We supply artificial legs and parts to fitting clinics, which set them up on their patients. We need a left above-knee leg with an electronically controlled knee, complete from socket to shoe, for heavy and active wearers.

1. Wearer up to 125 kg. Strength to ISO 10328 for that mass, with 3 million steps.
2. Floor to knee axis 430 mm, to match the sound leg. Outer socket brim at about 865 mm.
3. The stump form is given: about 102 x 108 mm near its end, and only 85 x 90 mm higher up. The wearer must get in and out alone, and the socket must stay firm when worn.
4. The knee resists bending with 100 Nm from straight to 60°, and with at least 40 Nm at 90° for sitting down. It bends to 110° for kneeling, and swings freely when walking.
5. A flat battery or a broken supply must leave the knee stiff, not loose.
6. 40 hours between charges from one 3.6 V cell, which a clinic can change without taking the knee apart.
7. No more than 3.4 kg, with shoe and step counter.
8. No wider than 75 mm at the knee, to go under trousers.
9. Clinics stock 34 mm shank tube and pyramid adapters with four M8 screws. Keep to these. At least 6° of tilt each way above the knee and at the ankle, adjustable with the foot's cover on.
10. Fits a running shoe, EU 43, with 10 mm of heel height. Carries our step counter, 84 x 34 x 15 mm, on the shin.
11. Used outdoors from -10 to 40 °C, in rain, and on long downhill walks.
12. 4,000 a year, at no more than 3,500 euro each from the works.

---

**What a 125 kg wearer does to the leg**

Standing puts 125 x 9.81 = 1230 N through the leg. Push-off adds about a fifth, so I take 1450 N. On the ball of the foot, 110 mm ahead of the shank tube, that is 160 Nm at every step. On the toe ends, 164 mm ahead, it is 240 Nm now and then. The force leans back toward the hip. I take it as passing 70 mm ahead of the knee, which presses the straight knee into its stop with 100 Nm. In early stance the knee must resist 100 Nm the other way.

**Braking the knee instead of driving it**

A motor that gives 100 Nm at a walking speed of 400°/s (7 rad/s) needs 700 W. A 2 Ah cell at 3.6 V spread over 40 hours gives 0.18 W. So the wearer swings the knee, and the leg only brakes it. A friction brake on a hub of 17 mm radius would rub with 5.9 kN and wear with every step. Oil does the same work without a friction lining, and a linear damper fits in the hollow shank.

The damper's upper pivot lies 21 mm behind the knee axis and 8 mm above it, a radius of 22.5 mm. The lower pivot is 168 mm under the axis. The stroke is 30.3 mm. With a 24 mm bore (452 mm²) and a relief valve at 150 bar, the damper pushes with 6.8 kN:

- straight: lever 20.6 mm, 140 Nm
- 60°: lever 17.9 mm, 122 Nm
- 90°: lever 7.4 mm, 50 Nm

The lever vanishes near 107°, so the knee hardly brakes in deep flexion. A pivot 15° further up round the axis would brake to 107 + 15 = 122°, but it would block the key to the rear alignment screw above the knee as soon as the socket is tilted back. The brief asks for braking to 90°, so the pivot stays.

**Two valves that a tiny motor can turn**

A poppet on a 3 mm port at 100 bar is pushed by 71 N. I use 8 mm rotary spools with ports, flats and notches in opposite pairs, so the oil gives no side load. Mainly the stem's O-ring resists: 25 mm of seal at about 0.2 N/mm and 4 mm radius is 0.02 Nm. A 10 mm gearmotor gives 0.03 Nm and turns 90° in 0.1 s. One spool meters flexion and the other extension, each with a ball check for the return.

The rod displaces 50.3 mm² x 30.3 mm = 1.5 cm³. A sprung 12 mm piston over the flexion valve takes it up. A spring of 51 to 93 N under the main piston helps the shank forward. On a low cell the controller parks the valves in their stance setting. If the supply breaks, a 0.47 F capacitor powers that move.

**A hollow axle for the cell**

The damper fills the shank, so the cell goes inside the knee axle: a hardened, ground tube of 22 mm outside and 19 mm inside, round a cell of 18.4 mm. At the relief setting each end carries half of 6.8 kN, about 13 mm from the cheek's middle. That is 44 Nm over 464 mm³, or 95 MPa. A snap-on cap at each end opens for a cell change. The knee is 67 mm wide over the caps.

The 7075 head turns on two sealed needle bearings. At full extension it meets two polyurethane bumpers on a milled bridge, which also houses the board. In deep flexion the socket lands on a plastic guard round the frame's rear opening.

**Frame and shank tube**

The frame is a deep hollow body with two cheeks. Milling it from solid turns most of a block into chips, and a carbon moulding costs too much handwork at 4,000 a year. Investment casting in A356 gives the form, and the seats, bores, slit and the cheeks' inner faces are machined. It is heat treated to T6.

The tube is 34 x 2 mm in 7075. Its section modulus is 1520 mm³, so 160 Nm gives 105 MPa and 240 Nm gives 158 MPa. A clamp pressed into the frame holds its top. A steel receiver pressed into its lower end carries the strain gauges that tell heel load from toe load.

**A foot that bends, at the price asked**

Carbon leaves and titanium adapters would save weight, but 3,500 euro has to cover the whole leg. The receivers, knee pyramid and foot adapter are therefore 42CrMo4, and the forefoot leaf is a drop forging in the same steel, hardened to 48 HRC. It tapers from 7.5 mm at the root to 5.5 mm at the toe. Clear of the bolt holes, the worst place is the start of its slope, 6.5 mm thick and about 40 mm wide. There 1450 N on the toe ends, 113 mm ahead, gives 164 Nm over 280 mm³: 590 MPa, against a yield of about 1400 MPa. A leaf 1 mm thinner would carry 820 MPa there, with a thin margin in fatigue. The extra millimetre makes it (6.5/5.5)³ = 1.65 times as stiff at that place, so its roll-over has to be tried. The underside works in tension, so its forged skin is milled off, and it is polished and shot peened.

A flat 7075 sole leaf is bolted under it, with a rubber pad at the heel. A moulded TPU shell fills the shoe. Four 12 mm holes in it line up with the ankle's M8 screws at zero tilt.

**Letting a wide stump through a narrow waist**

The stump's end is 17 mm wider than the waist it has to pass. A soft sleeve would let it through but would not stay firm. I cut a window 174 mm high in the inner side and close it with a door on two elastic straps and a lever buckle. An open window weakens the socket in bending, so two dovetail keys at each end lock the door into the wall.

Socket and door are PA6, rotationally and injection moulded, because laminating by hand costs too much at this price. The floor is clamped between a metal dish and an anchor with four M5 screws.

**Leads, water and heat**

The valve leads leave the damper near its lower pivot, where it moves least, and bow freely up to the board. The gauge lead runs inside the tube, through a silicone bung. Board and cell lie behind foam gaskets, and the leads are bedded in silicone. Downhill walking heats the oil, by an estimate still to be tested to 80 °C in a quarter of an hour. A thermistor makes the knee warn from 65 °C and stay stiff from 75 °C.

**Building and servicing it**

The damper is filled and bled on the bench, then lowered into the frame and pinned. Bridge, board and cover follow, then the head and the axle. The foot is built separately and joins at the tube clamp. Socket, step counter and shoe go on last. The cover's two screws lie below the hub, where a key reaches them with the knee assembled.

**Check against the brief**

1. 125 kg, ISO 10328: missed as yet, and the whole leg is still to be tested. The head's front wall (about 155 MPa at 100 Nm, estimated), the lower receiver's spigot and the extension spring have thin fatigue margins, and the socket's wall isn't sized for fatigue (see 3). The head's wall and the spring must be stronger by a fatigue sum; the wall has under 1 mm free in front, so the board's housing must move forward.
2. Heights: met, 430 and 866 mm.
3. Entry and firmness: to be tested. PA6 is weak in fatigue, and one mould fits one stump form; every other form needs its own. The wall must be sized for wet PA6's fatigue strength.
4. Braking: met by calculation, 122 Nm at 60° and 50 Nm at 90°. Bend: met, 129° nominal and about 121° at the worst alignment. Past 100° both valves open, so the last part of sitting down is unbraked. The instructions packed with the leg tell the clinic to teach the wearer to take it on the sound leg. Free swing: to be tested.
5. Stiff without supply: to be tested.
6. 40 hours: to be tested; it allows 50 mA on average, of which the electronics take 30. Cell change: met, the 18.4 mm cell slides out of the 19 mm axle once the left cap is off.
7. Mass: missed, about 4.0 kg, because of steel and aluminium in place of titanium and carbon. The changes still to come add to it. Will you accept that, or should we cost titanium and carbon?
8. Width: met, 67 mm.
9. Pyramids: met, with four M8 screws each. Screw access with the foot's cover on: met only near zero tilt. At 6° forward or back the key's line to the front and rear screws moves about 9 mm at the shell, where a 12 mm hole leaves a 4 mm key 3.7 mm to each side. The rear hole must become an upright slot. With the shank tilted 6° forward, the line to the front screw runs on under the instep without coming out, so the shell needs an opening there that lets a short angled key reach that screw. Tube: met in part. It is 34 mm, but its lower end is bored out for the pressed receiver, so a clinic's own tube can't take the receiver with the strain gauges. The receiver must clamp round a plain tube, which also ends the weak spigot. Only 25 mm is free for that between the foot's top cap and the frame's clamp, so the foot's shell and cap must end about 20 mm lower. Tilt: met above the knee, 7°. Missed at the ankle: the shank touches the foot's top cap at about 5° sideways, and at push-off when it is tilted well forward. That cap needs a soft lip that yields to the shank.
10. Shoe and step counter: met. The shell has 0.3 mm of play in the EU 43 shoe, the sole leaf follows its 10 mm of heel height, and a band holds the 84 x 34 x 15 mm counter on the shin.
11. Weather: to be tested. Long descents: missed by the estimate, 80 °C against 75 °C. On a long descent the knee may go stiff until it cools. Copper braid must lead the damper's heat into the frame; its size, and how hot the frame and the cell in its axle get, have to be worked out. The cell must stay below 60 °C.
12. Price: not costed. Parts and assembly must be priced at 4,000 a year, against 3,500 euro, before release. Steel in place of titanium, the cast frame and the moulded socket serve it.

The changes still to come, to the head, spring, socket, receiver, cooling and the foot's shell and top cap, aren't in the model that follows yet. They all hold up its release.

design.py (build123d, millimetres) builds the pieces and their assembly, and ends with product, the parts list, where each made piece names the folder of its shop programs. Its other words: bodies: what moves as one, the first standing still; joins: how the copies of a body hold; joints: a tree, each at 0 in the pose drawn; after: joints that move first; holds_by: the pair that keeps a setting, or hand, or load; stops: copies that meet at the end of a range; loops: pins that close a linkage; springs: their two ends; order: each copy with the way it comes from, and how far; show: about six seconds of the product at work; stands: false if it is held, hung or bolted down; slack: loose by nature, but captive; flexes: a piece that bends as the hinge; bends: pressed aside as the other moves; carries: the load of its use; yearly: how many are made in a year; spec: the ratings, loads, sizes and flows of such a product; drives: what moves each axis; tools: tool points with their payload; harnesses: wires and cables with their ends, holds and runs, cut to length. Part 1 of 4:

FILE: design.py
"""Left above-knee prosthesis: socket, microprocessor-controlled hydraulic knee, sensor pylon, spring foot and shoe.
x points to the wearer's right, y forward, z up; the pylon's axis is the z axis."""
import math
from functools import cache

from build123d import *


# ---------------------------------------------------------------- main axes
KNEE_Z = 430
KNEE_RANGE = 129  # free through 125; then the socket lands on the rim guard
TOE_OUT = 5
LUG = (-21, 8)  # upper damper pivot, from the knee axis
PIVOT = (-12, 262)  # lower damper pivot, under the shin band
DAMPER_LENGTH = math.hypot(LUG[0] - PIVOT[0], KNEE_Z + LUG[1] - PIVOT[1])
DAMPER_LEAN = math.degrees(math.asin((PIVOT[0] - LUG[0]) / DAMPER_LENGTH))
STROKE = DAMPER_LENGTH - math.hypot(PIVOT[0], KNEE_Z - PIVOT[1]) + math.hypot(*LUG)

# ---------------------------------------------------------------- modular pyramid and receiver, four M8 screws
DOME_R = 28  # heights count from the dome's centre
DOME_BASE, PYRAMID_ROOT, PYRAMID_TOP = 18.5, 26.6, 36.5
PYRAMID_FLATS, PYRAMID_D, PYRAMID_ANGLE, PYRAMID_FILLET = 17.5, 20, 14, 2
PYRAMID_NECK = PYRAMID_FLATS / 2 - (PYRAMID_TOP - PYRAMID_ROOT) * math.tan(math.radians(PYRAMID_ANGLE))
STUD_THREAD, STUD_PILOT, STUD_TIP, STUD_START = (PYRAMID_D, 1), 18.6, 16.4, 18.2  # the knee's steel pyramid screws into the head's dome
DOME_TOP, STUD_TAPPED, STUD_FLOOR = 25.6, 17.3, 15.8
STUD_PIN, STUD_PIN_Z = (3, 30), 20.4  # keeps the pyramid square to the knee
STUD_SLOT = (3.1, 6)  # width and depth, across the stud's end: the pin finds it at whatever height the thread leaves the stud
ALIGN_RANGE = 7
RECEIVER_D, RECEIVER_BORE, RECEIVER_SEAT_R, RECEIVER_TOP = 46, 31, 18, 34
SET_SCREW_Z, SET_SCREW_LENGTH = 31.5, 16
SET_SCREW_TIP = PYRAMID_FLATS / 2 - (PYRAMID_TOP - SET_SCREW_Z) * math.tan(math.radians(PYRAMID_ANGLE))
UPPER_DOME = (0, 15, KNEE_Z - 1.5)
LOWER_DOME = (0, 0, 63.5)

# ---------------------------------------------------------------- socket
# Rows of a sculpted body: z, x from, x to, y from, y to, fullness (0 is an ellipse), narrowing of the rear half.
SOCKET_ROWS = [(470, -42, 42, -27, 57, 0, 0), (476, -45.5, 49, -31, 67, 0, 0), (488, -50, 56, -36, 75, 0, 0),
               (510, -54, 60, -40, 80, 0, 0), (541, -55, 56, -43, 79, 0, 0), (574, -55, 46, -42, 72, 0, 0), (606, -55, 41, -42, 64, 0, 0),
               (638, -56, 41, -45, 57, 0, 0), (678, -60, 46, -52, 53, 0, 0), (718, -65, 51, -63, 51, 0, 0), (755, -68, 51, -73, 50, 0, 0),
               (790, -70, 49, -80, 50, 0, 0), (820, -71, 47, -86, 54, 0, 0), (845, -71, 46, -92, 61, 0, 0), (875, -70, 45, -96, 65, 0, 0)]
SOCKET_WALL = 4
SOCKET_HOLE = (47, 14.5)  # a rounded square, which keys the anchor
BRIM = [(-90, 868), (-60, 866, 60), (10, 837, 120), (70, 824)]  # x, z
DOOR_X, DOOR_Z, DOOR_CORNER, DOOR_GAP = 10, (548, 722), 30, 0.3
# Two dovetail keys at each end lock the shut door into the wall, so that the socket bends and twists as a closed tube
DOOR_KEY_Y, DOOR_KEY_PITCH = (18, -6), 36  # the middle of the lower and of the upper pair
DOOR_KEY = [(13, -10), (13, -0.5), (7, 0.2, 2.5), (14.5, 16, 4)]  # half width, depth into the wall, corner
GATE_POCKET, GATE_LIP = (10, 0.8), 1.2  # width and depth, in the tip of a lower key; it hides the gate's vestige behind a lip of the outer face
FLOOR_FACED, FLOOR_SQUEEZE = 3.2, 0.04  # the moulded floor (4 +-0.8) is faced inside, and the anchor's hub is lower by the squeeze
LINER_GAP, LINER_WALL = 4.4, 1.5
LINER_ROWS = [(481, -25, 29, -11, 45, 0, 0), (485, -39, 44, -25, 62, 0, 0), (494, -48, 54, -34, 73, 0, 0), *SOCKET_ROWS[3:]]
PAD_TOP = 494
DISH_Z, DISH_D, DISH_SEAT, DISH_PILOT = 33.5, 54, 38, 24
ANCHOR_D, ANCHOR_RIM, ANCHOR_TOP, ANCHOR_POCKET, ANCHOR_PLAY = 78, 3, 50.5, (20, 8), 0.65  # the play round hub and flange is the bond line
ANCHOR_SCREW_CIRCLE, ANCHOR_SCREW_THREAD, ANCHOR_SWIVEL = 38.5, 9.5, 8  # four M5 in slots: the knee is turned to suit and clamped

STRAP_WIDTH, WEBBING = 20, 1.5
# Straps: centre of the socket there, slant about x and y, first and last bearing (degrees from +x, seen from above).
UPPER_STRAP = ((-6, -3, 697), (4, 15), (202, 338))
LOWER_STRAP = ((-4, 15, 569), (-5, -2), (194, 336))
STRAP_FACETS, STRAP_END = 8, 8
CHAPE_AT, CHAPE_BEARING, CHAPE_SLANT, CHAPE_LENGTH = (-6, 14, 612), 175, -14, 24
LOOP_WIRE, LOOP_WIDTH, LOOP_HEIGHT, LOOP_CORNER, LOOP_GAP = 2.5, 23.5, 15, 2.6, 0.5
BUTTON_AT, BUTTON_BEARING, BUTTON_D, BUTTON_HEAD = (-10, -8, 778), 171, 24, 3
BUTTON_SLOT = (16, 2, 1.5)
TAB_WIDTH, TAB_FLAT, TAB_BEND, TAB_RADIUS, TAB_FREE, TAB_HOLE = 23, 13, 24, 20, 27, 6.4
BUCKLE, BUCKLE_WIDTH, BUCKLE_FACETS = ((-7.5, 4.5, 650), (3, 3), (20, 140)), 30, 7
BUCKLE_RIVETS = (0, 1, 3, 6)
NUT_D, NUT_FLANGE, BUTTON_THREAD = 10, 18, (4, 0.7)
RIVET_D, RIVET_HEAD, RIVET_HOLE = 3, 7, 3.2

# ---------------------------------------------------------------- knee frame
FRAME_ROWS = [(207, -21.8, 21.8, -21, 22, 0, 0), (215, -22.5, 22.5, -22.5, 22.5, 0, 0), (232, -23.6, 23.6, -27, 24, 0.02, 0), (266, -25.8, 25.8, -36, 26.5, 0.07, 0),
              (295, -27.2, 27.2, -40, 28, 0.1, 0), (320, -27.7, 27.7, -42, 29.3, 0.11, 0), (344, -28, 28, -42.5, 31.3, 0.11, 0), (366, -28.3, 28.3, -43, 34.5, 0.11, 0),
              (385, -28.5, 28.5, -43.4, 39.5, 0.11, 0), (404, -28.8, 28.8, -43.8, 43.5, 0.11, 0), (425, -29, 29, -44.2, 44.7, 0.11, 0), (452, -29.4, 29.4, -44.7, 45.1, 0.11, 0)]
FRAME_WALL, FRAME_BOTTOM, FRAME_TOP, CHEEK_R = 2, 215, 442, 18
CHEEK_BOSS = [(23, 26.5), (18.5, 31.4, 4)]  # radius, x: the cheek swells round the axle, and the cap lies in a recess of it
CHEEK_HALF, CHEEK_STOCK, CHEEK_MILLED = 25.1, 0.4, (22, 414)  # the cheeks' milled inner faces leave 0.2 of end play
RIM_NOTCH = (7.5, 10, 2.5)  # x, width, depth: lets the port cap's strap out
OPENING = [(-8, 407, 30), (-12, 384, 60), (-37, 343, 30), (-52, 326)]  # y, z along the rear opening's edge
GUARD_THICK, GUARD_WIDTH, GUARD_TOP = 3.8, 4, 398  # the bead on that edge is the flexion stop
GUARD_LIP, GUARD_LIP_Y = 3, -24  # locates it inside the wall
CAP_R, CAP_TAIL, CAP_TAIL_R, CAP_FACE, CAP_HEIGHT, CAP_WALL = 14, 19, 4.2, 30, 2.8, 1.2
CAP_PLAY, CAP_GASKET_WIDTH = 0.15, 1.8  # a gasket under each cap keeps the cell dry
CAP_DIMPLE_AT = 10
CAP_SPIGOT, CAP_BARB, CAP_GROOVE = 3.9, 0.35, (1.8, 3.1)  # four arms snap into the axle
LEAD_HOLE, GROMMET, GROMMET_BELL = 5, (2, 5.1, 4.5), (4.1, 2)  # under the left cap's tail; bore, outside and length of the silicone grommet in it, and its bell mouth
PIVOT_PAD, PIVOT_FACE, PIVOT_BACK = 22, 26, 19.5
CLAMP_SEAT, CLAMP_SEAT_TOP = 39, 250
MOTOR_RELIEF = 3  # a chamfer in the tube clamp's top, into which the valve motors dip at full flexion
SEAT_PIN, SEAT_PIN_AT = (4, 16), (-29.6, 244)  # ISO 8752; under the rubber ring
PRESS, AXLE_PRESS = 0.04, 0.03  # interference of the two spigots and of the axle
SLIT, SLIT_TOP, SLIT_HOLE = 2, 227, 3.5
FRONT_RIB, RIB_WIDTH, RIB_THREAD = (12, 38.6), 4.2, 5.5  # four ribs carry the stop bridge

# ---------------------------------------------------------------- knee head and axle
HUB_R, HUB_HALF = 17, 22.5
PLATE_Z, PLATE_HALF, PLATE_Y, PLATE_CORNER = (13.5, 17), 27, (13, 44), 24
WEB_LEAN, PLATE_ROOT = 4, 6.5  # the web leaves the hub's front on a tangent that leans forward, and runs into the plate with a radius
LUG_R, LUG_HALF = 7.5, 16
FORK_HALF, FORK_R, FORK_CUTTER, FORK_ARC = 6, 15.1, 50, (150, 215)
UPPER_PIN, LOWER_PIN = (8, 28), (10, 50)  # ISO 8735 and ISO 8734
AXLE_D, AXLE_BORE = 22, 19  # hollow: it holds the cell
# Knee bearings HK2216-2RS
NEEDLE_BEARING_BORE = 22  # shaft diameter, inside the needles
NEEDLE_BEARING_OD = 28  # outside diameter, once pressed in
NEEDLE_BEARING_L = 16  # width
NEEDLE_BEARING_NEEDLE = 2  # needle diameter
NEEDLE_BEARING_N = 29  # needles
NEEDLE_BEARING_WALL = 1.0  # cup wall
THRUST_WASHER = (30, 2.5)
PIVOT_INSERT_D, PIVOT_INSERT_HEAD = 18, 21
CELL_D, CELL_LENGTH = 18.4, 52  # protected 18500
CELL_SOCKET, CELL_SOCKET_Y = (4.6, 4.2, 7), -3.2  # JST GH 3 on the cell's protection board

# ---------------------------------------------------------------- stop bridge, with the board's housing under it
BRIDGE_Z, BRIDGE_HALF = (432, 441), [(24.3, 21), (23.6, 28.5, 20), (18.8, 36.6, 15), (13, 40.4, 15), (5, 42.2, 15)]
BRIDGE_SCREW, BRIDGE_STEP = (21.4, 25), (5, 3.5)
BUMPER_AT, BUMPER_D, BUMPER_HEIGHT = (12.5, 31), 13, 4
JACK_Y, JACK_Z, JACK_THREAD, JACK_LENGTH, JACK_FLANGE, JACK_WELL = 30.8, 438.5, (6, 0.5), 10, 1.4, 10
TETHER_AT, TETHER_D, TETHER_BARB, TETHER_LENGTH, TETHER_HOLE = 9, 1.6, 2.8, 21, 2
PORT_CAP_D, PORT_CAP_THICK, PORT_STRAP, PORT_STRAP_BEARING = 8.4, 1, 5, 60
PORT_TAB_X, PORT_TAB_Y, PORT_TAB_TOP, PORT_TAB_THICK = (5.5, 16), (45.2, 46.8), 457, 1.6
HOUSING_HALF, HOUSING_WALL, HOUSING_FLOOR = 17.5, 1.5, (378, 385)
HOUSING_FRONT = [(30, HOUSING_FLOOR[0]), (35.2, 400)]  # y, z
HOUSING_LEVELS = [(30, HOUSING_FLOOR[1]), (34, 399)]  # room in front of the board: as far as y, from z up
POST_Y, POST, BOARD_REST = 27.5, (9, 8), (3, 3)  # two posts carry the board, and two rests back its lower corners
BOARD_WIDTH, BOARD_HEIGHT, BOARD_THICK, BOARD_CORNER, BOARD_TOP, BOARD_SCREW = 31, 46, 1.2, 2.5, 431.5, (11, 428)
LEAD_NOTCH, FLOOR_LEADS, FLOOR_LEAD_Y = 2.5, (-9.9, 0, 9.9), 24.7  # leads are bedded in silicone where they enter
SIDE_LEADS, SIDE_LEAD_Y = (407, 414.5), 22.2  # z of the cell's on the left, of the angle sensor's on the right
COVER_WALL, COVER_TOP, COVER_FEET, COVER_BOSS = 1.8, 438, (14.2, (381.3, 435.8)), 3.6
HOOK_HALF, HOOK_ROOT, HOOK_TIP = 12, 439.3, 437.2  # the cover's bevelled top slides under a dovetail lip; its two screws lie below the hub
COVER_TONGUE, LEAD_GRIP = (2.2, 2.6), 2  # three tongues clamp the leads in the floor's notches
VENT_AT, VENT_HOLE, VENT = (6, 404.5), 2.5, (6, 0.3)  # x and z, in front of the beeper; a membrane keeps water out
GASKET, GASKET_GAP, GASKET_WIDTH = 1, 0.7, 3

# ---------------------------------------------------------------- damper: z from the lower pivot along the rod, y forward
BORE, ROD_D = 24, 8
BLOCK_Z, BARREL_Z, BARREL_D = (32, 110), 12, 30
BLOCK_HALF = [(6, -17, 3), (14, -12.5, 3), (18, -5, 3), (18, 20.5, 3), (14, 25.5, 1)]
CHAMBER_FLOOR, CAP_BORE, CAP_STEP, CAP_PIN, CAP_PIN_Z = 28, 25, 22, (5, 30), 18  # a cross pin holds and clocks the end cap
SEAL_RAMP, PORT_RELIEF = 20, 0.4  # seals go in over ramps, and pass the upper ports in an undercut
END_THREAD, GLAND_THREAD_DEPTH = (26, 1), 9
VALVE_AT, VALVE_D, VALVE_COLLAR = (10.5, 17.5), 8, 10  # flexion at +x, extension at -x
SPOOL_D, SPOOL_FLAT, SPOOL_SLOT, BALANCE_D = VALVE_D - 0.04, 2.9, (1.55, 2), 2  # 0.015 of play in the anodised bore
SPOOL_END, SPOOL_WAIST, STEM_ROOT, VALVE_MOUTH = BLOCK_Z[0] + 0.05, 38.5, 5.3, 8.8  # the stem's O-ring is squeezed 10%
STOP_AT, STOP_LUG, STOP_POCKET = 4, 4.8, 5.1  # a round lug on each collar runs in a quadrant pocket; the motors find their zero on its ends
NOTCH_FLAT, NOTCH_WIDTH, NOTCH_LEAD = 3.78, 0.4, 40
CHECK_Y, CHECK_BORE, CHECK_SEAT, CHECK_DEPTH, CHECK_BALL = 19.2, 7, 5, 23, 6
PORT_D, LOWER_PORT, CROSS_PORT, UPPER_PORT = 3, 48, 58, 92
PLUG_BALL = 3.175  # 1/8 inch
PISTON_Z, PISTON_D, PISTON_NOSE = (81, 90), 23.7, (15, 62)
PISTON_GROOVE, SEAL_GROOVE, BAND_GROOVE, SLIPPER = 2.5, (9.7, 82.3), (10.5, 86.2), 0.6  # width; root radius and z; the PTFE ring's wall
BAND_GAP = 1  # the guide band is split
RELIEF_THREAD, RELIEF_LENGTH, RELIEF_OUTLET, RELIEF_OUTLET_AT, RELIEF_SLANT = (10, 1), 14, 2, 6.5, 14
RELIEF_PORT = (17.2, 15.6)  # drilled and tapped depth
ROD_THREAD, ROD_RELIEF, EYE_THREAD = (5, 0.8), 1.3, 7
GLAND_Z = (94, 126)
GLAND_FLATS = 15
EYE_R, EYE_HALF, EYE_SHANK, EYE_LENGTH = 7, 5.8, 5, 17
CAP_EYE_HALF, CAP_EYE_R = 12, 8.5
RESERVOIR_AT, RESERVOIR_D, RESERVOIR_FLOOR, RESERVOIR_PISTON_Z, RESERVOIR_CAP = (11, 17.5), 12, 61, (66, 73.5), 1.2  # over the flexion valve
CIRCLIP_GROOVE, CIRCLIP_SLOT, CIRCLIP_EDGE = 12.5, 1.1, 1.2  # DIN 472 12 x 1, over the reservoir's cap
CIRCLIP_THICK, CIRCLIP_BACK, CIRCLIP_LUG, CIRCLIP_HOLE, CIRCLIP_GAP = 1, 1.7, 3.4, 1.5, 3.6
RESERVOIR_ROOF = BLOCK_Z[1] - CIRCLIP_EDGE - CIRCLIP_THICK - RESERVOIR_CAP
MOTOR_D, MOTOR_LENGTH, MOTOR_THREAD, MOTOR_PLATE, PLATE_SCREW = 10, 38, (6, 0.5), 3, (14.8, 10.3)
CLIP_Z, CLIP_SIZE, CLIP_BORE, CLIP_LIFT = 38, 5, 2, 2  # hold the valve leads on the damper's front
THERMISTOR, THERMISTOR_AT = (4, 2, 6), (2, BLOCK_HALF[-1][1], 36)  # bonded on the damper's front, beside the flexion valve
BALL_LIFT = math.sqrt(CHECK_BALL ** 2 - CHECK_SEAT ** 2) / 2
CHECK_PLUG, CHECK_TRAVEL = 8, 1.5
# Springs: wire, outside, active coils, free length, fitted length
RESERVOIR_SPRING = (0.9, 11, 8, 47, round(RESERVOIR_ROOF - RESERVOIR_PISTON_Z[1], 2))
EXTENSION_SPRING = (1.8, 23, 8, 89, PISTON_Z[0] - CHAMBER_FLOOR)  # with ground ends, and shot peened: it works at every step
CHECK_SPRING = (0.3, 4.6, 6, 13, round(CHECK_DEPTH - CHECK_PLUG - BALL_LIFT - math.sqrt(CHECK_BALL ** 2 - 4 ** 2) / 2, 2))

# ---------------------------------------------------------------- tube clamp, pylon and shin band
PYLON_D, PYLON_WALL, PYLON_Z = 34, 2, (148, 232)  # modular tube, 34 mm
PYLON_SEAT, PYLON_SPIGOT, SPIGOT_BORE = 30.3, 34, 27.5  # the lower receiver's spigot reaches into the clamped length
SPIGOT_ROOT, SPIGOT_CONE = 0.8, (2, 14)  # the radius at its shoulder; from and to how far under that the bore opens into the shank's
BUNG_Z, BUNG_WALL, BUNG_BOSS, BUNG_HOLE, BUNG_SQUEEZE = (227, 237), 2, (6, 5), 1.4, 0.3  # bonded in the clamp; it shuts the pylon's top and grips the lead
DRAIN_D, DRAIN_Z = 3, BUNG_Z[1] + 1.5  # lets water out of the frame over the bung, on the inner side
GAUGE_Z, GAUGE_LENGTH = 116, 12
CLAMP_D, CLAMP_BOTTOM, CLAMP_CONE = 42, 164, 205
CLAMP_BOSS_HALF, CLAMP_BOSS_Y, CLAMP_BOSS_Z, CLAMP_BOSS_SLOPE = 10.5, -27.5, (170, CLAMP_CONE), 30
CLAMP_SCREW_X, CLAMP_SCREW_Y, CLAMP_SCREW_Z = -5.5, -22, (180, 195)
BAND_Z, BAND_WIDTH, BAND_FACETS = 265, 24, 13
SLIDER_BEARING, SLIDER_SIZE = 228, (12, 30, 2.5)
POD_AT, POD_BEARING, POD_SIZE = (0, 0, 266), 52, (34, 15, 84)
RING_AT, RING_SLANT, RING_WIDTH, RING_THICK = (0, 0, 254), 21, 10, 1.8

# ---------------------------------------------------------------- foot and shoe, before the toes are turned out
LAST_ROWS = [(21, -40, 38, -76, 172, 0.09, 0.22), (25, -50, 48, -87, 184, 0.09, 0.18), (34, -54, 52, -92, 190, 0.09, 0.15), (44, -52, 50, -93, 186, 0.09, 0.11),
             (53, -47, 45, -93, 168, 0.08, 0.04), (61, -41, 39, -92, 135, 0.07, -0.06), (71, -36, 34, -91, 106, 0.06, -0.17), (86, -33, 31, -87, 83, 0.05, -0.25),
             (104, -32, 30, -81, 63, 0.04, -0.27), (124, -32, 31, -72, 47, 0.03, -0.22), (142, -33, 33, -65, 39, 0.03, -0.15), (168, -33, 33, -62, 38, 0.03, -0.13)]
HEEL_SLOPE, BALL_Y = 1 / 17, 110  # 10 mm of heel height
UPPER_WALL, SHELL_GAP, SHELL_WALL, SHELL_TOP = 3.5, 3.8, 2, 140
SHELL_MOUTH = (-8, 24, 37)  # centre y, half width, half length
SHELL_CAP_Z, SHELL_CAP_WALL, SHELL_COLLAR = 137, 1.6, 6  # the cap lies a little under the shell's rim
SHELL_CAP_ROOT = SHELL_CAP_WALL / 2  # the radius between plate and collar; the mouth's is one wall more
SHELL_GROOVE = 0.7  # it snaps into a groove there
KEY_HOLE, KEY_HOLE_RUN = 12, 45  # four, inside the shoe and in line with the alignment screws
SHELL_LEDGE = 4  # the mould's core leaves through the sole, so the sole is a piece of its own, bonded in on this ledge
SHELL_SOLE, SHELL_LIPS, SHELL_PLAY = 2.2, (-66, 157), 0.2  # a kerb runs round the sole leaf, and closes over it behind and before these y
COLLAR = [(-110, 138), (-60, 136, 8), (-50, 104, 10), (-36, 98, 10), (-20, 114, 20), (2, 116, 4), (4, 146, 14), (22, 161, 20), (70, 163)]
SOLE_ROWS = [(0, -52, 50, -88, 184, 0.11, 0.12), (10, -55, 53, -95, 190, 0.11, 0.09), (28, -56, 54, -99, 193, 0.1, 0.07),
             (44, -55, 53, -97, 193, 0.1, 0.08), (64, -52, 50, -96, 191, 0.1, 0.06)]
SOLE_LINE = [(-120, 42), (-88, 44, 30), (-62, 55, 40), (-10, 47, 60), (32, 34, 60), (110, 28, 200), (175, 32, 60), (215, 42)]
TREAD_LINE = [(215, 30), (160, 7, 120), (115, -1), (44, -1), (24, 15, 20), (-4, 15, 20), (-18, -1), (-70, -1), (-120, 12)]
AIR_WINDOWS = [(-38, 27, 38, 15), (68, 15, 34, 9), (112, 14, 30, 8)]  # y, z, length, height
LACE_D, LACE_ROWS = 3.5, [(108, 17), (94, 19), (81, 19), (68, 19), (56, 18)]  # y, half width
LACE_BOW = [(16, 13, 1), (30, 22, 8), (42, 36, 0), (40, 48, -14), (28, 36, -8), (18, 21, 2), (4, 26, 0), (-8, 36, -20), (-18, 52, -46)]
RIBS = [(168, 2), (146, 2), (122, 2), (92, 2.5), (66, 3), (38, 4), (8, 6), (-20, 8), (-44, 9)]  # y at the sole, width
HEEL_WING = [(-80, 50), (-58, 50), (-56, 70, 20), (-40, 90), (-40, 140), (-64, 140), (-79, 96, 60)]
HEEL_SLITS = [(-72, 88, 34, 80), (-58, 82, 26, 56), (-63, 108, 26, 82)]  # y, z, length, slope
SOLE_LEAF = [(-70, 19, 17), (20, 18, 60), (95, 33, 40), (164, 24, 24)]  # y, half width, corner
SOLE_LEAF_THICK, TOE_SLIT = 5, (138, 5)
LEAF_WIDTH, LEAF_Z, LEAF_Y, LEAF_RADIUS, LEAF_DROP, LEAF_DRAFT = 42, 69, (-52, 20, 140), 48, 40, 5
LEAF_HEEL, LEAF_ROOT, LEAF_SLOPE, LEAF_TOE = 3, 7.5, 6.5, 5.5  # its thickness follows the bending moment
LEAF_BOLT, ADAPTER_BOLT, ADAPTER_D, ADAPTER_THREAD = (10, 126), 11, 46, 9.1
ADAPTER_POCKET = (15, 5.5)  # two lighten its base
HEEL_PAD = (-36, 36, 26)  # centre y, width, length
FLEX_AT, FLEX_RANGE = (45, 65), (-9, 3)


# ================================================================ shaping tools
UP = (Align.CENTER, Align.CENTER, Align.MIN)
DOWN = (Align.CENTER, Align.CENTER, Align.MAX)


def way(degrees):
    return Vector(math.cos(math.radians(degrees)), math.sin(math.radians(degrees)))


def rounded(points, closed=True):
    """A wire through corners (x, y) or (x, y, radius)."""
    spots, runs = [Vector(*p[:2]) for p in points], []
    for k, (p, at) in enumerate(zip(points, spots)):
        if len(p) < 3 or not p[2]:
            runs.append((at,))
            continue
        a, b = (spots[k - 1] - at).normalized(), (spots[(k + 1) % len(spots)] - at).normalized()
        half = math.radians(a.get_angle(b)) / 2
        runs.append((at + a * (p[2] / math.tan(half)), at + (a + b).normalized() * (p[2] / math.sin(half) - p[2]), at + b * (p[2] / math.tan(half))))
    edges = []
    for k, run in enumerate(runs):
        if len(run) == 3:
            edges.append(Edge.make_three_point_arc(*run))
        onward = runs[(k + 1) % len(runs)][0]
        if (closed or k < len(runs) - 1) and (onward - run[-1]).length > 1e-6:
            edges.append(Edge.make_line(run[-1], onward))
    return Wire(edges)


def both_sides(half):
    return [*half, *((-p[0], *p[1:]) for p in reversed(half))]


def prism(points, plane, reach=200):
    """A rounded outline, extruded to both sides of its plane."""
    return Solid.extrude(plane.offset(-reach) * Face(rounded(points)), plane.z_dir * 2 * reach)


def turned(profile):
    """A profile of (radius, z) revolved about z."""
    return Solid.revolve(Plane.XZ * Face(rounded(profile)), 360, Axis.Z)


def tube(inside, outside, length):
    return turned([(inside / 2, 0), (outside / 2, 0), (outside / 2, length), (inside / 2, length)])


def drilling(at, along, d, depth, thread=0, thread_depth=0, point=118):
    """A drilled hole with its point; a thread is drawn at its major diameter."""
    mouth = [(thread / 2, 0), (thread / 2, thread_depth), (d / 2, thread_depth)] if thread else [(d / 2, 0)]
    return Plane(at, z_dir=along) * turned([(0, 0), *mouth, (d / 2, depth), (0, depth + d / 2 / math.tan(math.radians(point / 2)))])


def even(rows, count):
    """Rows at even steps, on curves through the given ones that never overshoot."""
    steps = [math.hypot(b[0] - a[0], max(abs(v - u) for u, v in zip(a[1:5], b[1:5]))) ** 0.75 for a, b in zip(rows, rows[1:])]
    rates = [[(v - u) / h for u, v in zip(a, b)] for a, b, h in zip(rows, rows[1:], steps)]
    slopes = [rates[0], *([2 * p * q / (p + q) if p * q > 0 else 0 for p, q in zip(a, b)] for a, b in zip(rates, rates[1:])), rates[-1]]
    out = []
    for i in range(count):
        s, k = i * sum(steps) / (count - 1), 0
        while k < len(steps) - 1 and s > steps[k]:
            s, k = s - steps[k], k + 1
        t, h = s / steps[k], steps[k]
        out.append([(1 + 2 * t) * (1 - t) ** 2 * a + t * (1 - t) ** 2 * h * p + t * t * (3 - 2 * t) * b + t * t * (t - 1) * h * q
                    for a, b, p, q in zip(rows[k], rows[k + 1], slopes[k], slopes[k + 1])])
    return out


def net(rows, count=30, around=24):
    """Rings of points on a sculpted body, from its bottom up."""
    rings = []
    for z, x0, x1, y0, y1, full, narrow in even(rows, count):
        rings.append([])
        for k in range(around):
            turn = 2 * math.pi * k / around - math.pi / 2
            r = 1 + full * math.sin(2 * turn) ** 2
            u, v = r * math.cos(turn), r * math.sin(turn)
            u *= 1 - narrow * (1 - math.tanh(4 * v - 0.4)) / 2
            rings[-1].append(Vector((x0 + x1 + u * (x1 - x0)) / 2, (y0 + y1 + v * (y1 - y0)) / 2, z))
    return rings


def inset(rings, depth, floor="mitred"):
    """The rings moved inward, square to the surface. The lowest ring is an "open" end, or the edge of a floor that is "raised" or "mitred" into the wall."""
    moved, down = [], Vector(0, 0, -1)
    for i, ring in enumerate(rings):
        moved.append([])
        for k, p in enumerate(ring):
            rise = rings[i + 1][k] - rings[max(i - 1, 0)][k] if (floor == "open") <= i < len(rings) - 1 else -down
            outward = (ring[(k + 1) % len(ring)] - ring[k - 1]).cross(rise).normalized()
            if i == 0:
                outward = {"open": outward, "raised": down, "mitred": (outward + down) / (1 - outward.Z)}[floor]
            moved[-1].append(p - outward * depth)
    return moved


def skin(rings, depth=0, floor="mitred"):
    """The smooth solid through the rings, or the one that lies depth inside it."""
    return Solid.make_loft([Wire([Edge.make_spline(ring, periodic=True, parameters=list(range(len(ring) + 1)))]) for ring in inset(rings, depth, floor)])


def on_surface(body, origin, direction):
    """The tangent plane where a ray leaves a body: z points outward, y upward."""
    at, normal = max(body.find_intersection_points(Axis(origin, direction)), key=lambda hit: hit[0].dot(Vector(direction)))
    return Plane(at, x_dir=Vector(0, 0, 1).cross(normal), z_dir=normal)


def wrap(bodies, plane, bearings, width, gap, ends=None):
    """Webbing drawn taut round bodies: the corners (x, y, radius) of its lower and upper edge, in the plane's coordinates."""
    def reach(level):
        sheet = Face.make_rect(400, 400, plane.offset(level))
        spots = [plane.to_local_coords(e @ (k / n)) for b in bodies for e in Compound(b.intersect(sheet)).edges() for n in [int(e.length / 2) + 2] for k in range(n + 1)]
        return [max(map(way(a).dot, spots)) + gap for a in bearings]

    low, middle, high = reach(-width / 2), reach(0), reach(width / 2)
    crown = [max(m - (a + b) / 2, 0) for a, m, b in zip(low, middle, high)]
    turn = math.radians(bearings[1] - bearings[0])
    edges = []
    for level in (low, high):
        h = [a + b for a, b in zip(level, crown)]
        corners = [way(a) * h[k] + way(a + 90) * ((h[(k + 1) % len(h)] - h[k] * math.cos(turn)) / math.sin(turn)) for k, a in enumerate(bearings)]
        if ends:
            corners = [way(bearings[0]) * h[0] - way(bearings[0] + 90) * ends[0], *corners[:-1], way(bearings[-1]) * h[-1] + way(bearings[-1] + 90) * ends[1]]
        edges.append(corners)
    count = len(edges[0])
    radii = [(min((c[k] - c[j % count]).length for c in edges for j in (k - 1, k + 1)) - 2) / 2 / math.tan(turn / 2) for k in range(count)]
    if ends:
        radii[0] = radii[-1] = 0
    return [[(p.X, p.Y, r) for p, r in zip(corners, radii)] for corners in edges]


def band(edges, width, thick, lift=0):
    """The open strip that lies on the two edges given by wrap(), or lift above them."""
    wires = []
    for corners, level in zip(edges, (-width / 2, width / 2)):
        spots = [Vector(*p[:2]) for p in corners]
        normals = [(b - a).cross(Vector(0, 0, 1)).normalized() for a, b in zip(spots, spots[1:])]
        mitres = [(a + b) / (1 + a.dot(b)) for a, b in zip(normals[:1] + normals, normals + normals[-1:])]
        inner, outer = ([(x + m.X * d, y + m.Y * d, r and r + d) for (x, y, r), m in zip(corners, mitres)] for d in (lift, lift + thick))
        wires.append(Pos(0, 0, level) * rounded(inner + outer[::-1]))
    return Solid.make_loft(wires, ruled=True)


def webbing(edges, width):
    """A strap that lies on the two edges given by wrap()."""
    low, high = (Pos(0, 0, z) * rounded(corners, closed=False) for corners, z in zip(edges, (-width / 2, width / 2)))
    sheet = Shell.make_loft([low, high], ruled=True)
    first = sheet.faces()[0]
    return Solid.thicken(sheet, math.copysign(WEBBING, first.normal_at().dot(first.center())))


def sector(first, last, height):
    """A wedge about z between two bearings."""
    return prism([(0, 0), *(tuple(way(a) * 150)[:2] for a in (first, (first + last) / 2, last))], Plane.XY, height / 2)


def belt(circles):
    """The outline round circles (x, y, radius), given anticlockwise."""
    bearings = [math.degrees(math.atan2(b[1] - a[1], b[0] - a[0]) - math.acos((a[2] - b[2]) / math.dist(a[:2], b[:2]))) for a, b in zip(circles, circles[1:] + circles[:1])]
    arcs = [[Vector(x, y) + way(a + (b - a) % 360 * t) * r for t in (0, 0.5, 1)] for (x, y, r), a, b in zip(circles, bearings[-1:] + bearings, bearings)]
    return Wire([e for arc, onward in zip(arcs, arcs[1:] + arcs[:1]) for e in (Edge.make_three_point_arc(*arc), Edge.make_line(arc[2], onward[0]))])


def groove(r, root, z0, z1):
    """The four corners of a groove in a turned profile."""
    return [(r, z0), (root, z0), (root, z1), (r, z1)]


def ramp(step):
    """The length of a lead-in over which a seal climbs a step."""
    return step / math.tan(math.radians(SEAL_RAMP))


def dome(r):
    """The dome's height at a radius, or its radius at a height."""
    return math.sqrt(DOME_R ** 2 - r ** 2)


def dome_corner(r0, r1):
    """The corner whose rounding is the dome's arc between two radii."""
    a, b = math.asin(r0 / DOME_R), math.asin(r1 / DOME_R)
    far = DOME_R / math.cos((b - a) / 2)
    return far * math.sin((a + b) / 2), far * math.cos((a + b) / 2), DOME_R


def dome_flank(r):
    """The dome's profile from its base up to a radius."""
    return [(dome(DOME_BASE), DOME_BASE), dome_corner(r, dome(DOME_BASE)), (r, dome(r))]


# ================================================================ sculpted bodies
@cache
def socket_body(depth=0):
    return skin(net(SOCKET_ROWS, 44, 16), depth)


@cache
def liner_body(depth):
    return skin(net(LINER_ROWS, 44, 16), depth)


@cache
def frame_body(depth=0):
    return skin(net(FRAME_ROWS, 24), depth, "open")


@cache
def last_body(depth=0):
    """The shoe's last, its heel raised; the foot shell lies inside it."""
    low = LAST_ROWS[0][0]
    rings = [[p + Vector(0, 0, (BALL_Y - p.Y) * HEEL_SLOPE * max(1 - (p.Z - low) / 60, 0) ** 2) for p in ring] for ring in net(LAST_ROWS, 16, 24)]
    return skin(rings, depth, "raised")


# ================================================================ pyramid joints
STUB = [(PYRAMID_D / 2, PYRAMID_TOP - 0.5), (PYRAMID_D / 2 - 0.5, PYRAMID_TOP), (0, PYRAMID_TOP)]
STUD = [(0, STUD_TIP), (STUD_PILOT / 2, STUD_TIP), (STUD_PILOT / 2, STUD_START - 0.7), (PYRAMID_D / 2, STUD_START), *STUB]
ADAPTER_BASE = LEAF_Z + LEAF_ROOT - LOWER_DOME[2]
ADAPTER = [(0, ADAPTER_BASE), (ADAPTER_D / 2 - 0.5, ADAPTER_BASE), (ADAPTER_D / 2, ADAPTER_BASE + 0.5), (ADAPTER_D / 2, DOME_BASE - 0.5), (ADAPTER_D / 2 - 0.5, DOME_BASE),
           *dome_flank(PYRAMID_D / 2), *STUB]
SET_SCREWS = [Rot(0, 0, a) * Pos(SET_SCREW_TIP, 0, SET_SCREW_Z) * Rot(0, 90 + PYRAMID_ANGLE, 0) * Pos(0, 0, SET_SCREW_LENGTH) for a in (0, 90, 180, 270)]
RIM = dome(RECEIVER_SEAT_R)
RECEIVER_SEAT = [(RECEIVER_BORE / 2, dome(RECEIVER_BORE / 2)), dome_corner(RECEIVER_BORE / 2, RECEIVER_SEAT_R), (RECEIVER_SEAT_R, RIM)]
RECEIVER_RING = [(RECEIVER_SEAT_R + 2, RIM), (RECEIVER_D / 2, RIM + 1.5)]
TUBE_SEAT = PYLON_Z[0] - LOWER_DOME[2]
SOCKET_SEAT, SOCKET_SEAT_R = SOCKET_ROWS[0][0] - UPPER_DOME[2], SOCKET_ROWS[0][2]
SOCKET_FLOOR, ANCHOR_SCREW_SEAT = SOCKET_SEAT + FLOOR_FACED - FLOOR_SQUEEZE, SOCKET_SEAT + SOCKET_WALL
ANCHOR_SCREWS, ANCHOR_SLOTS = (45, 135, 225, 315), ((9, ANCHOR_SCREW_SEAT), (5.3, SOCKET_SEAT))
ANCHOR_BACK = [(ANCHOR_D / 2, SOCKET_FLOOR + ANCHOR_RIM), (DISH_D / 2, ANCHOR_TOP), (0, ANCHOR_TOP)]


def pyramid(profile):
    """The male half of a modular joint: a turned stub with four undercut faces, rounded at their roots."""
    run_out = Vector(PYRAMID_NECK, PYRAMID_ROOT) + way(-PYRAMID_ANGLE) * 10
    with BuildPart() as part:
        add(lathe_part(profile))
        with PolarLocations(0, 4):
            add(prism([(PYRAMID_NECK, PYRAMID_ROOT, PYRAMID_FILLET), (run_out.X, run_out.Y), (run_out.X, PYRAMID_TOP), (PYRAMID_FLATS / 2, PYRAMID_TOP)], Plane.XZ, 15), mode=Mode.SUBTRACT)
    return part.part


def make_knee_pyramid():
    with BuildPart() as part:
        add(pyramid(STUD))
        with Locations((0, 0, STUD_TIP)):
            Box(PYRAMID_D + 2, *STUD_SLOT, align=UP, mode=Mode.SUBTRACT)
    return part.part


def lathe_part(profile):
    with BuildPart() as part:
        with BuildSketch(Plane.XZ):
            add(Face(rounded(profile)))
        revolve(axis=Axis.Z)
    return part.part


def receiver(top):
    with BuildPart() as part:
        add(lathe_part([*RECEIVER_SEAT, *RECEIVER_RING, *top]))
        with Locations(*SET_SCREWS):
            Cylinder(4, 24, mode=Mode.SUBTRACT)
    return part.part


def make_upper_receiver():
    r = RECEIVER_D / 2
    with BuildPart() as part:
        add(receiver([(r, DISH_SEAT - 0.5), (r - 0.5, DISH_SEAT), (RECEIVER_BORE / 2, DISH_SEAT)]))
        for bearing in ANCHOR_SCREWS:
            add(drilling(way(bearing) * ANCHOR_SCREW_CIRCLE / 2 + (0, 0, DISH_SEAT), (0, 0, -1), 4.2, ANCHOR_SCREW_THREAD + 2, 5, ANCHOR_SCREW_THREAD), mode=Mode.SUBTRACT)
    return part.part


def make_lower_receiver():
    """Its shank carries the strain gauges and ends in a spigot for the pylon."""
    r, spigot, top = PYLON_D / 2, (PYLON_SEAT + PRESS) / 2, TUBE_SEAT + PYLON_SPIGOT
    return receiver([(RECEIVER_D / 2, RECEIVER_TOP), (r, RECEIVER_TOP + 5, 6), (r, TUBE_SEAT - 0.4), (r - 0.4, TUBE_SEAT), (spigot, TUBE_SEAT, SPIGOT_ROOT), (spigot, top - 1),
                     (spigot - 0.4, top), (SPIGOT_BORE / 2, top), (SPIGOT_BORE / 2, TUBE_SEAT - SPIGOT_CONE[0]), (RECEIVER_BORE / 2, TUBE_SEAT - SPIGOT_CONE[1])])


def make_socket_plate():
    """The dish under the socket's floor; the receiver sits in its recess."""
    recess, pilot, rim = RECEIVER_D / 2 + 0.05, DISH_PILOT / 2, SOCKET_SEAT_R
    with BuildPart() as part:
        add(lathe_part([(pilot, DISH_SEAT), (recess, DISH_SEAT), (recess, DISH_Z), (DISH_D / 2, DISH_Z), (rim - 7, DISH_Z + 2.4, 30), (rim, SOCKET_SEAT - 0.8), (rim, SOCKET_SEAT),
                        (pilot, SOCKET_SEAT)]))
        with PolarLocations(ANCHOR_SCREW_CIRCLE / 2, 4, ANCHOR_SCREWS[0]):
            Cylinder(2.65, SOCKET_SEAT, align=UP, mode=Mode.SUBTRACT)
    return part.part


def floor_opening(play=0):
    with BuildSketch() as sketch:
        RectangleRounded(SOCKET_HOLE[0] - 2 * play, SOCKET_HOLE[0] - 2 * play, SOCKET_HOLE[1] - play)
    return sketch.face()


def anchor_slot(bearing):
    return Edge.make_three_point_arc(*(way(bearing + turn) * ANCHOR_SCREW_CIRCLE / 2 for turn in (-ANCHOR_SWIVEL, 0, ANCHOR_SWIVEL)))


def make_anchor():
    """Its flange clamps the socket's floor, until the hub, which passes through that, stands on the dish."""
    pilot, low = DISH_PILOT / 2 - 0.05, SOCKET_SEAT - 2
    with BuildPart() as part:
        add(lathe_part([(0, low), (pilot - 0.5, low), (pilot, low + 0.5), (pilot, SOCKET_FLOOR), (ANCHOR_D / 2, SOCKET_FLOOR), *ANCHOR_BACK]))
        extrude(Plane.XY.offset(SOCKET_SEAT) * floor_opening(ANCHOR_PLAY), SOCKET_FLOOR - SOCKET_SEAT)
        add(drilling((0, 0, low), (0, 0, 1), *ANCHOR_POCKET, point=180), mode=Mode.SUBTRACT)
        for width, floor in ANCHOR_SLOTS:
            with BuildSketch(Plane.XY.offset(floor)):
                for bearing in ANCHOR_SCREWS:
                    SlotArc(anchor_slot(bearing), width)
            extrude(amount=10, dir=(0, 0, 1), mode=Mode.SUBTRACT)
    return part.part


def make_foot_adapter():
    with BuildPart() as part:
        add(pyramid(ADAPTER))
        for side in (-1, 1):
            add(drilling((0, side * ADAPTER_BOLT, ADAPTER_BASE), (0, 0, 1), 5, ADAPTER_THREAD + 1.6, 6, ADAPTER_THREAD, 140), mode=Mode.SUBTRACT)
            add(drilling((side * ADAPTER_BOLT, 0, ADAPTER_BASE), (0, 0, 1), *ADAPTER_POCKET, point=140), mode=Mode.SUBTRACT)
    return part.part


# ================================================================ socket and its fittings
def slanted(at, slant):
    return Plane(Pos(at) * Rot(*slant, 0))


@cache
def strap_edges(strap, width=STRAP_WIDTH, facets=STRAP_FACETS):
    first, last = strap[2]
    return wrap([socket_body()], slanted(*strap[:2]), [first + (last - first) * k / (facets - 1) for k in range(facets)], width, 0.05, (STRAP_END, STRAP_END))


@cache
def strap_rivets(strap, width=STRAP_WIDTH, facets=STRAP_FACETS, on=(0, STRAP_FACETS - 1)):
    plane, (first, last) = slanted(*strap[:2]), strap[2]
    return [on_surface(socket_body(), plane.origin, plane.from_local_coords(way(first + (last - first) * k / (facets - 1))) - plane.origin) for k in on]


def short_rivets():
    return [*strap_rivets(UPPER_STRAP), *strap_rivets(LOWER_STRAP), *strap_rivets(BUCKLE, BUCKLE_WIDTH, BUCKLE_FACETS, BUCKLE_RIVETS)]


@cache
def chape_plane():
    return Plane(on_surface(socket_body(), CHAPE_AT, way(CHAPE_BEARING)).location * Rot(0, 0, CHAPE_SLANT))


@cache
def button_plane():
    return on_surface(socket_body(), BUTTON_AT, way(BUTTON_BEARING))


def wall_holes(in_door):
    """Plane and diameter of each hole through the socket or its door."""
    holes = [*((p, RIVET_HOLE) for p in (*short_rivets(), chape_plane())), (button_plane(), 6.6)]
    return [(p, d) for p, d in holes if (p.origin.X > DOOR_X) == in_door]


def door_outline(gap=0):
    low, high = DOOR_Z[0] + gap, DOOR_Z[1] - gap
    return [(75, low), (DOOR_X + gap, low, DOOR_CORNER - gap), (DOOR_X + gap, high, DOOR_CORNER - gap), (75, high)]


def door_keys(gap=0):
    """The four keys, seen from the wearer's right."""
    key = rounded(both_sides(DOOR_KEY))
    return [Plane.YZ.offset(DOOR_X + 5) * Pos(y + side * DOOR_KEY_PITCH / 2, z) * Rot(0, 0, turn) * Face(key.offset_2d(-gap) if gap else key)
            for y, z, turn in zip(DOOR_KEY_Y, DOOR_Z, (180, 0)) for side in (-1, 1)]


def door_window(gap=0):
    with BuildPart() as part:
        add(prism(door_outline(gap), Plane.XZ))
        extrude(door_keys(gap), 55, dir=(1, 0, 0))
    return part.part


@cache
def gate_plane():
    """On the tip of the door's lower front key, behind the lip: x points into the socket, z upward."""
    outer = on_surface(socket_body(), (0, DOOR_KEY_Y[0] + DOOR_KEY_PITCH / 2, DOOR_Z[0] - DOOR_KEY[-1][1] + DOOR_GAP), (1, 0, 0))
    inward = Vector(-outer.z_dir.X, -outer.z_dir.Y).normalized()
    return Plane(outer.origin + inward * GATE_LIP, x_dir=inward)


def gate_pocket():
    width, depth = GATE_POCKET
    return prism([(0, -width / 2), (SOCKET_WALL, -width / 2 - SOCKET_WALL / 2), (SOCKET_WALL, width / 2 + SOCKET_WALL / 2), (0, width / 2)], gate_plane(), depth)


def above_brim():
    return prism([*BRIM, (BRIM[-1][0], 900), (BRIM[0][0], 900)], Plane.XZ)


@cache
def socket_wall():
    return socket_body() - socket_body(SOCKET_WALL)

def make_socket():
    with BuildPart() as part:
        add(socket_wall())
        add(above_brim(), mode=Mode.SUBTRACT)
        add(door_window(), mode=Mode.SUBTRACT)
        with Locations(Pos(UPPER_DOME) * Pos(0, 0, SOCKET_SEAT + FLOOR_FACED)):
            Cylinder(ANCHOR_D / 2 + ANCHOR_PLAY, ANCHOR_RIM, align=UP, mode=Mode.SUBTRACT)
        extrude(Pos(UPPER_DOME) * floor_opening(), ANCHOR_TOP, mode=Mode.SUBTRACT)
        add([plane * Solid.make_cylinder(d / 2, 16, Plane.XY.offset(-8)) for plane, d in wall_holes(False)], mode=Mode.SUBTRACT)
    return part.part


def make_door():
    with BuildPart() as part:
        add(socket_wall())
        add(door_window(DOOR_GAP), mode=Mode.INTERSECT)
        add(gate_pocket(), mode=Mode.SUBTRACT)
        add([plane * Solid.make_cylinder(d / 2, 16, Plane.XY.offset(-8)) for plane, d in wall_holes(True)], mode=Mode.SUBTRACT)
    return part.part


def pad_room():
    """The socket's end, over the anchor."""
    top = PAD_TOP - UPPER_DOME[2]
    return socket_body(SOCKET_WALL + 0.1) & Pos(UPPER_DOME) * turned([(0, top), (80, top), (80, ANCHOR_BACK[0][1]), *ANCHOR_BACK])


def make_distal_pad():
    with BuildPart() as part:
        add(pad_room())
        add(liner_body(LINER_GAP), mode=Mode.SUBTRACT)
    return part.part


def liner_hole():
    return Solid.make_cylinder(NUT_D / 2, 14, button_plane().offset(-12))


def make_liner():
    with BuildPart() as part:
        add(liner_body(LINER_GAP))
        add(liner_body(LINER_GAP + LINER_WALL), mode=Mode.SUBTRACT)
        add([above_brim(), liner_hole()], mode=Mode.SUBTRACT)
    return part.part


def strap_holes(strap):
    return [Plane(slanted(*strap[:2]).location.inverse() * p.location) for p in strap_rivets(strap)]


def strap_part(strap):
    with BuildPart() as part:
        add(webbing(strap_edges(strap), STRAP_WIDTH))
        with Locations(*strap_holes(strap)):
            Cylinder(RIVET_HOLE / 2, 10, mode=Mode.SUBTRACT)
    return part.part


def make_upper_strap():
    return strap_part(UPPER_STRAP)


def make_lower_strap():
    return strap_part(LOWER_STRAP)


CHAPE_FOLD = 35  # the upper layer comes back down at this angle
CHAPE_RAMP = WEBBING * (3 * math.cos(math.radians(CHAPE_FOLD)) - 1.1) / math.sin(math.radians(CHAPE_FOLD))
CHAPE_BAR = (CHAPE_LENGTH - STRAP_END, 2 * WEBBING)


def make_chape():
    with BuildPart() as part:
        with BuildSketch(Plane.YZ):
            with BuildLine():
                under = Line((-STRAP_END, WEBBING / 2), (CHAPE_BAR[0], WEBBING / 2))
                fold = JernArc(under @ 1, under % 1, 1.5 * WEBBING, 180 + CHAPE_FOLD)
                fall = PolarLine(fold @ 1, CHAPE_RAMP, 180 + CHAPE_FOLD)
                ease = JernArc(fall @ 1, fall % 1, 1.5 * WEBBING, -CHAPE_FOLD)
                Line(ease @ 1, (-STRAP_END, (ease @ 1).Y))
            trace(line_width=WEBBING)
        extrude(amount=STRAP_WIDTH / 2, both=True)
        Cylinder(RIVET_HOLE / 2, 10, mode=Mode.SUBTRACT)
    return part.part


def make_loop():
    x = LOOP_WIDTH / 2
    path = rounded([(LOOP_GAP / 2, 0), (x, 0, LOOP_CORNER), (x, LOOP_HEIGHT, LOOP_CORNER), (-x, LOOP_HEIGHT, LOOP_CORNER), (-x, 0, LOOP_CORNER), (-LOOP_GAP / 2, 0)], closed=False)
    with BuildPart() as part:
        with BuildSketch(Plane.YZ.offset(LOOP_GAP / 2)):
            Circle(LOOP_WIRE / 2)
        sweep(path=path)
    return part.part


def make_tab():
    with BuildPart() as part:
        with BuildSketch(Plane.YZ):
            with BuildLine():
                flat = Line((0, WEBBING / 2), (-TAB_FLAT, WEBBING / 2))
                bend = JernArc(flat @ 1, flat % 1, TAB_RADIUS + WEBBING / 2, -TAB_BEND)
                PolarLine(bend @ 1, TAB_FREE, 180 - TAB_BEND)
            trace(line_width=WEBBING)
        extrude(amount=TAB_WIDTH / 2, both=True)
        Cylinder(TAB_WIDTH / 2, WEBBING, align=UP)
        Cylinder(TAB_HOLE / 2, 10, mode=Mode.SUBTRACT)
    return part.part


NUT_Z = (-LINER_GAP - LINER_WALL - 1.9, -LINER_GAP + 0.1)


def make_button():
    r, top = BUTTON_D / 2, WEBBING + BUTTON_HEAD
    with BuildPart() as part:
        add(lathe_part([(0, NUT_Z[0]), (1.5, NUT_Z[0]), (2, NUT_Z[0] + 0.5), *groove(2, 1.5, -3.6, -2.3)[:3], (3, -2.3), (3, WEBBING), (r, WEBBING), (r, top, 1.5), (0, top)]))
        with BuildSketch(Plane.XY.offset(top)):
            SlotOverall(*BUTTON_SLOT[:2])
        extrude(amount=-BUTTON_SLOT[2], mode=Mode.SUBTRACT)
    return part.part


def make_liner_nut():
    (low, high), r, rim = NUT_Z, BUTTON_THREAD[0] / 2, NUT_FLANGE / 2
    return lathe_part([(r, low), (rim - 2.5, low), (rim, low + 1), (rim, low + 1.5), (NUT_D / 2, low + 1.5), (NUT_D / 2, high - 0.3), (NUT_D / 2 - 0.3, high), (r, high)])


def buckle_layer(thick, lift, first, last, height):
    return band(strap_edges(BUCKLE, BUCKLE_WIDTH, BUCKLE_FACETS), BUCKLE_WIDTH, thick, lift) & sector(first, last, height)


def buckle_holes():
    """Rivet holes with their seats."""
    back, r, seat = slanted(*BUCKLE[:2]).location.inverse(), RIVET_HOLE / 2, RIVET_HEAD / 2 + 0.2
    hole = turned([(0, -3), (r, -3), (r, WEBBING + 0.1), (seat, WEBBING + 0.1), (seat, 3.5), (0, 3.5)])
    return [back * p.location * hole for p in strap_rivets(BUCKLE, BUCKLE_WIDTH, BUCKLE_FACETS, BUCKLE_RIVETS)]


def make_buckle_base():
    with BuildPart() as part:
        add(buckle_layer(1.5, 0, 74, 147, 16))
        add(buckle_layer(7, 1, 119, 127, 7.8))  # the lever's post
        add(buckle_layer(4.5, 4, 68, 121, 7.6))  # the draw link
        add(buckle_holes(), mode=Mode.SUBTRACT)
    return part.part


def make_buckle_rack():
    with BuildPart() as part:
        add(buckle_layer(1.5, 0, 13, 64, 14))
        add([buckle_layer(4, 1, a, a + 2.5, 10) for a in (26, 31, 46, 51, 56)])
        add(buckle_holes(), mode=Mode.SUBTRACT)
    return part.part


def make_buckle_lever():
    with BuildPart() as part:
        add(buckle_layer(6, 1.5, 82, 135, 29))
        add(sector(70, 150, 8), mode=Mode.SUBTRACT)
        for bearing, z, d in ((92, 9.5, 4), (104, 17.5, 12), (112, 8.5, 3), (124, 9, 5), (137, 16, 14)):
            with Locations(*(Plane((0, 0, side * z), z_dir=way(bearing)) for side in (-1, 1))):
                Cylinder(d / 2, 80, align=UP, mode=Mode.SUBTRACT)
        add(buckle_layer(2, 1.5, 95, 110, 12))
    return part.part


def make_buckle_bail():
    with BuildPart() as part:
        add(buckle_layer(5, 1.5, 12, 81.9, 22))
        add([sector(15.5, 58.6, 10.4), sector(67.9, 90, 8)], mode=Mode.SUBTRACT)
    return part.part


def rivet(over):
    """As set: a flange on the fitting, and a rolled rim inside the socket."""
    r, head, low = RIVET_D / 2, RIVET_HEAD / 2, -SOCKET_WALL - 0.15
    return lathe_part([(r - 0.5, low - 0.6), (head - 1, low - 0.6, 0.4), (head - 1, low), (r, low), (r, over), (head, over), (head, over + 0.8, 0.6), (r - 0.5, over + 0.8)])


# ================================================================ knee frame
def across(x, y=0, z=KNEE_Z):
    """A place on an axis parallel to the knee's: z points outward, x forward."""
    return Plane((x, y, z), x_dir=(0, 1, 0), z_dir=(math.copysign(1, x), 0, 0)).location


def teardrop(grow):
    with BuildSketch() as sketch:
        Circle(CAP_R + grow)
        with Locations((CAP_TAIL / 2, 0)):
            SlotCenterToCenter(CAP_TAIL, 2 * (CAP_TAIL_R + grow))
        fillet(sketch.vertices().filter_by_position(Axis.X, CAP_R - 3, CAP_R + 1).filter_by(lambda v: abs(v.Y) > 1), 6 - grow)
    return sketch.face()


def frame_side():
    """The frame's outline from the side, with the cheek round the axle and the rear opening."""
    with BuildSketch() as sketch:
        add(Face(rounded([(60, FRAME_BOTTOM), (60, FRAME_TOP), (0, FRAME_TOP), tuple(way(204) * CHEEK_R + Vector(0, KNEE_Z))[:2], *OPENING, (OPENING[-1][0], FRAME_BOTTOM)])))
        with Locations((0, KNEE_Z)):
            Circle(CHEEK_R)
    return sketch.face()


@cache
def frame_outside():
    with BuildPart() as part:
        add(frame_body())
        for side in (-1, 1):
            extrude(across(side * (CAP_FACE + CHEEK_STOCK)) * teardrop(1.2), -9)
            add(Pos(0, 0, KNEE_Z) * Rot(0, side * 90, 0) * turned([(0, HUB_HALF), (CHEEK_BOSS[0][0], HUB_HALF), *CHEEK_BOSS, (0, CHEEK_BOSS[1][1])]))
            with Locations(across(side * PIVOT_FACE, *PIVOT)):
                Cylinder(PIVOT_PAD / 2, 6, align=DOWN)
        extrude(Plane.YZ * frame_side(), 40, both=True, mode=Mode.INTERSECT)
    return part.part


@cache
def frame_room():
    """The frame's hollow as cast. Its flat sides thicken the wall from the damper's pivot up to the axle."""
    with BuildPart() as part:
        with Locations((0, 0, CLAMP_SEAT_TOP)):
            Box(2 * (CHEEK_HALF - CHEEK_STOCK), 120, 240, align=UP)
        add(frame_body(FRAME_WALL), mode=Mode.INTERSECT)
        for side in (-1, 1):
            with BuildSketch(across(side * PIVOT_BACK, PIVOT[0], PIVOT[1] - 10)):
                SlotCenterToCenter(20, PIVOT_PAD + 2, rotation=90)
            extrude(amount=6, mode=Mode.SUBTRACT)
            for (x, y), bearing, height in ((BRIDGE_SCREW, 90 - 90 * side, 110), (FRONT_RIB, 90, 70)):
                with BuildSketch(Plane(Vector(side * x, y, BRIDGE_Z[0]) + way(bearing) * 5)):
                    SlotCenterToCenter(10, RIB_WIDTH, rotation=bearing)
                extrude(amount=-height, mode=Mode.SUBTRACT)
    return part.part


def clamp_slit():
    """It ends in a round hole."""
    with BuildPart() as part:
        with BuildSketch(Plane.XZ.offset(10)):
            with Locations((0, SLIT_TOP)):
                Rectangle(SLIT, SLIT_TOP - CLAMP_BOTTOM + 1, align=(Align.CENTER, Align.MAX))
                Circle(SLIT_HOLE / 2)
        extrude(amount=30)
    return part.part


def seat_pin_hole():
    return Solid.make_cylinder(SEAT_PIN[0] / 2, 40, Plane((0, 0, SEAT_PIN_AT[1]), z_dir=(0, -1, 0)))


def drain_hole():
    return Solid.make_cylinder(DRAIN_D / 2, 40, Plane((0, 0, DRAIN_Z), z_dir=(1, 0, 0)))


def make_frame():
    with BuildPart() as part:
        add(frame_outside())
        add(frame_room(), mode=Mode.SUBTRACT)
        with BuildSketch(Plane((0, *CHEEK_MILLED))):
            RectangleRounded(2 * CHEEK_HALF, 60, 6, align=(Align.CENTER, Align.MAX))
        extrude(amount=40, mode=Mode.SUBTRACT)
        with Locations((0, 0, CLAMP_SEAT_TOP + 1)):
            Cylinder(CLAMP_SEAT / 2, 40, align=DOWN, mode=Mode.SUBTRACT)
        with BuildSketch(Plane.YZ):
            for at, d in (((0, KNEE_Z), AXLE_D - AXLE_PRESS), (PIVOT, PIVOT_INSERT_D)):
                with Locations(at):
                    Circle(d / 2)
        extrude(amount=40, both=True, mode=Mode.SUBTRACT)
        with Locations((RIM_NOTCH[0], PLATE_Y[1], FRAME_TOP)):
            Box(RIM_NOTCH[1], 10, 2 * RIM_NOTCH[2], mode=Mode.SUBTRACT)
        with Locations(across(-CAP_FACE, CAP_TAIL)):
            Cylinder(LEAD_HOLE / 2, 7, align=DOWN, mode=Mode.SUBTRACT)
        for side in (-1, 1):
            extrude(across(side * CAP_FACE) * teardrop(CAP_PLAY), CAP_HEIGHT, mode=Mode.SUBTRACT)
            add(drilling((side * BRIDGE_SCREW[0], BRIDGE_SCREW[1], BRIDGE_Z[0]), (0, 0, -1), 1.6, RIB_THREAD + 1.5, 2, RIB_THREAD), mode=Mode.SUBTRACT)
        add([clamp_slit(), seat_pin_hole(), drain_hole()], mode=Mode.SUBTRACT)
    return part.part


def under_rim(lift=0):
    """All that lies under the rear opening's edge, or under a line that runs lift over its lower part and fades toward the cheeks."""
    normal = (Vector(OPENING[1][:2]) - Vector(OPENING[2][:2])).normalized().rotate(Axis.Z, 90)
    edge = [(y + normal.X * lift * share, z + normal.Y * lift * share, *r) for (y, z, *r), share in zip(OPENING, (0.3, 0.5, 1, 1))]
    return prism([edge[0][:2], *edge[1:], (-70, edge[-1][1]), (-70, 300), (20, 300), (20, edge[0][1])], Plane.YZ, 60)
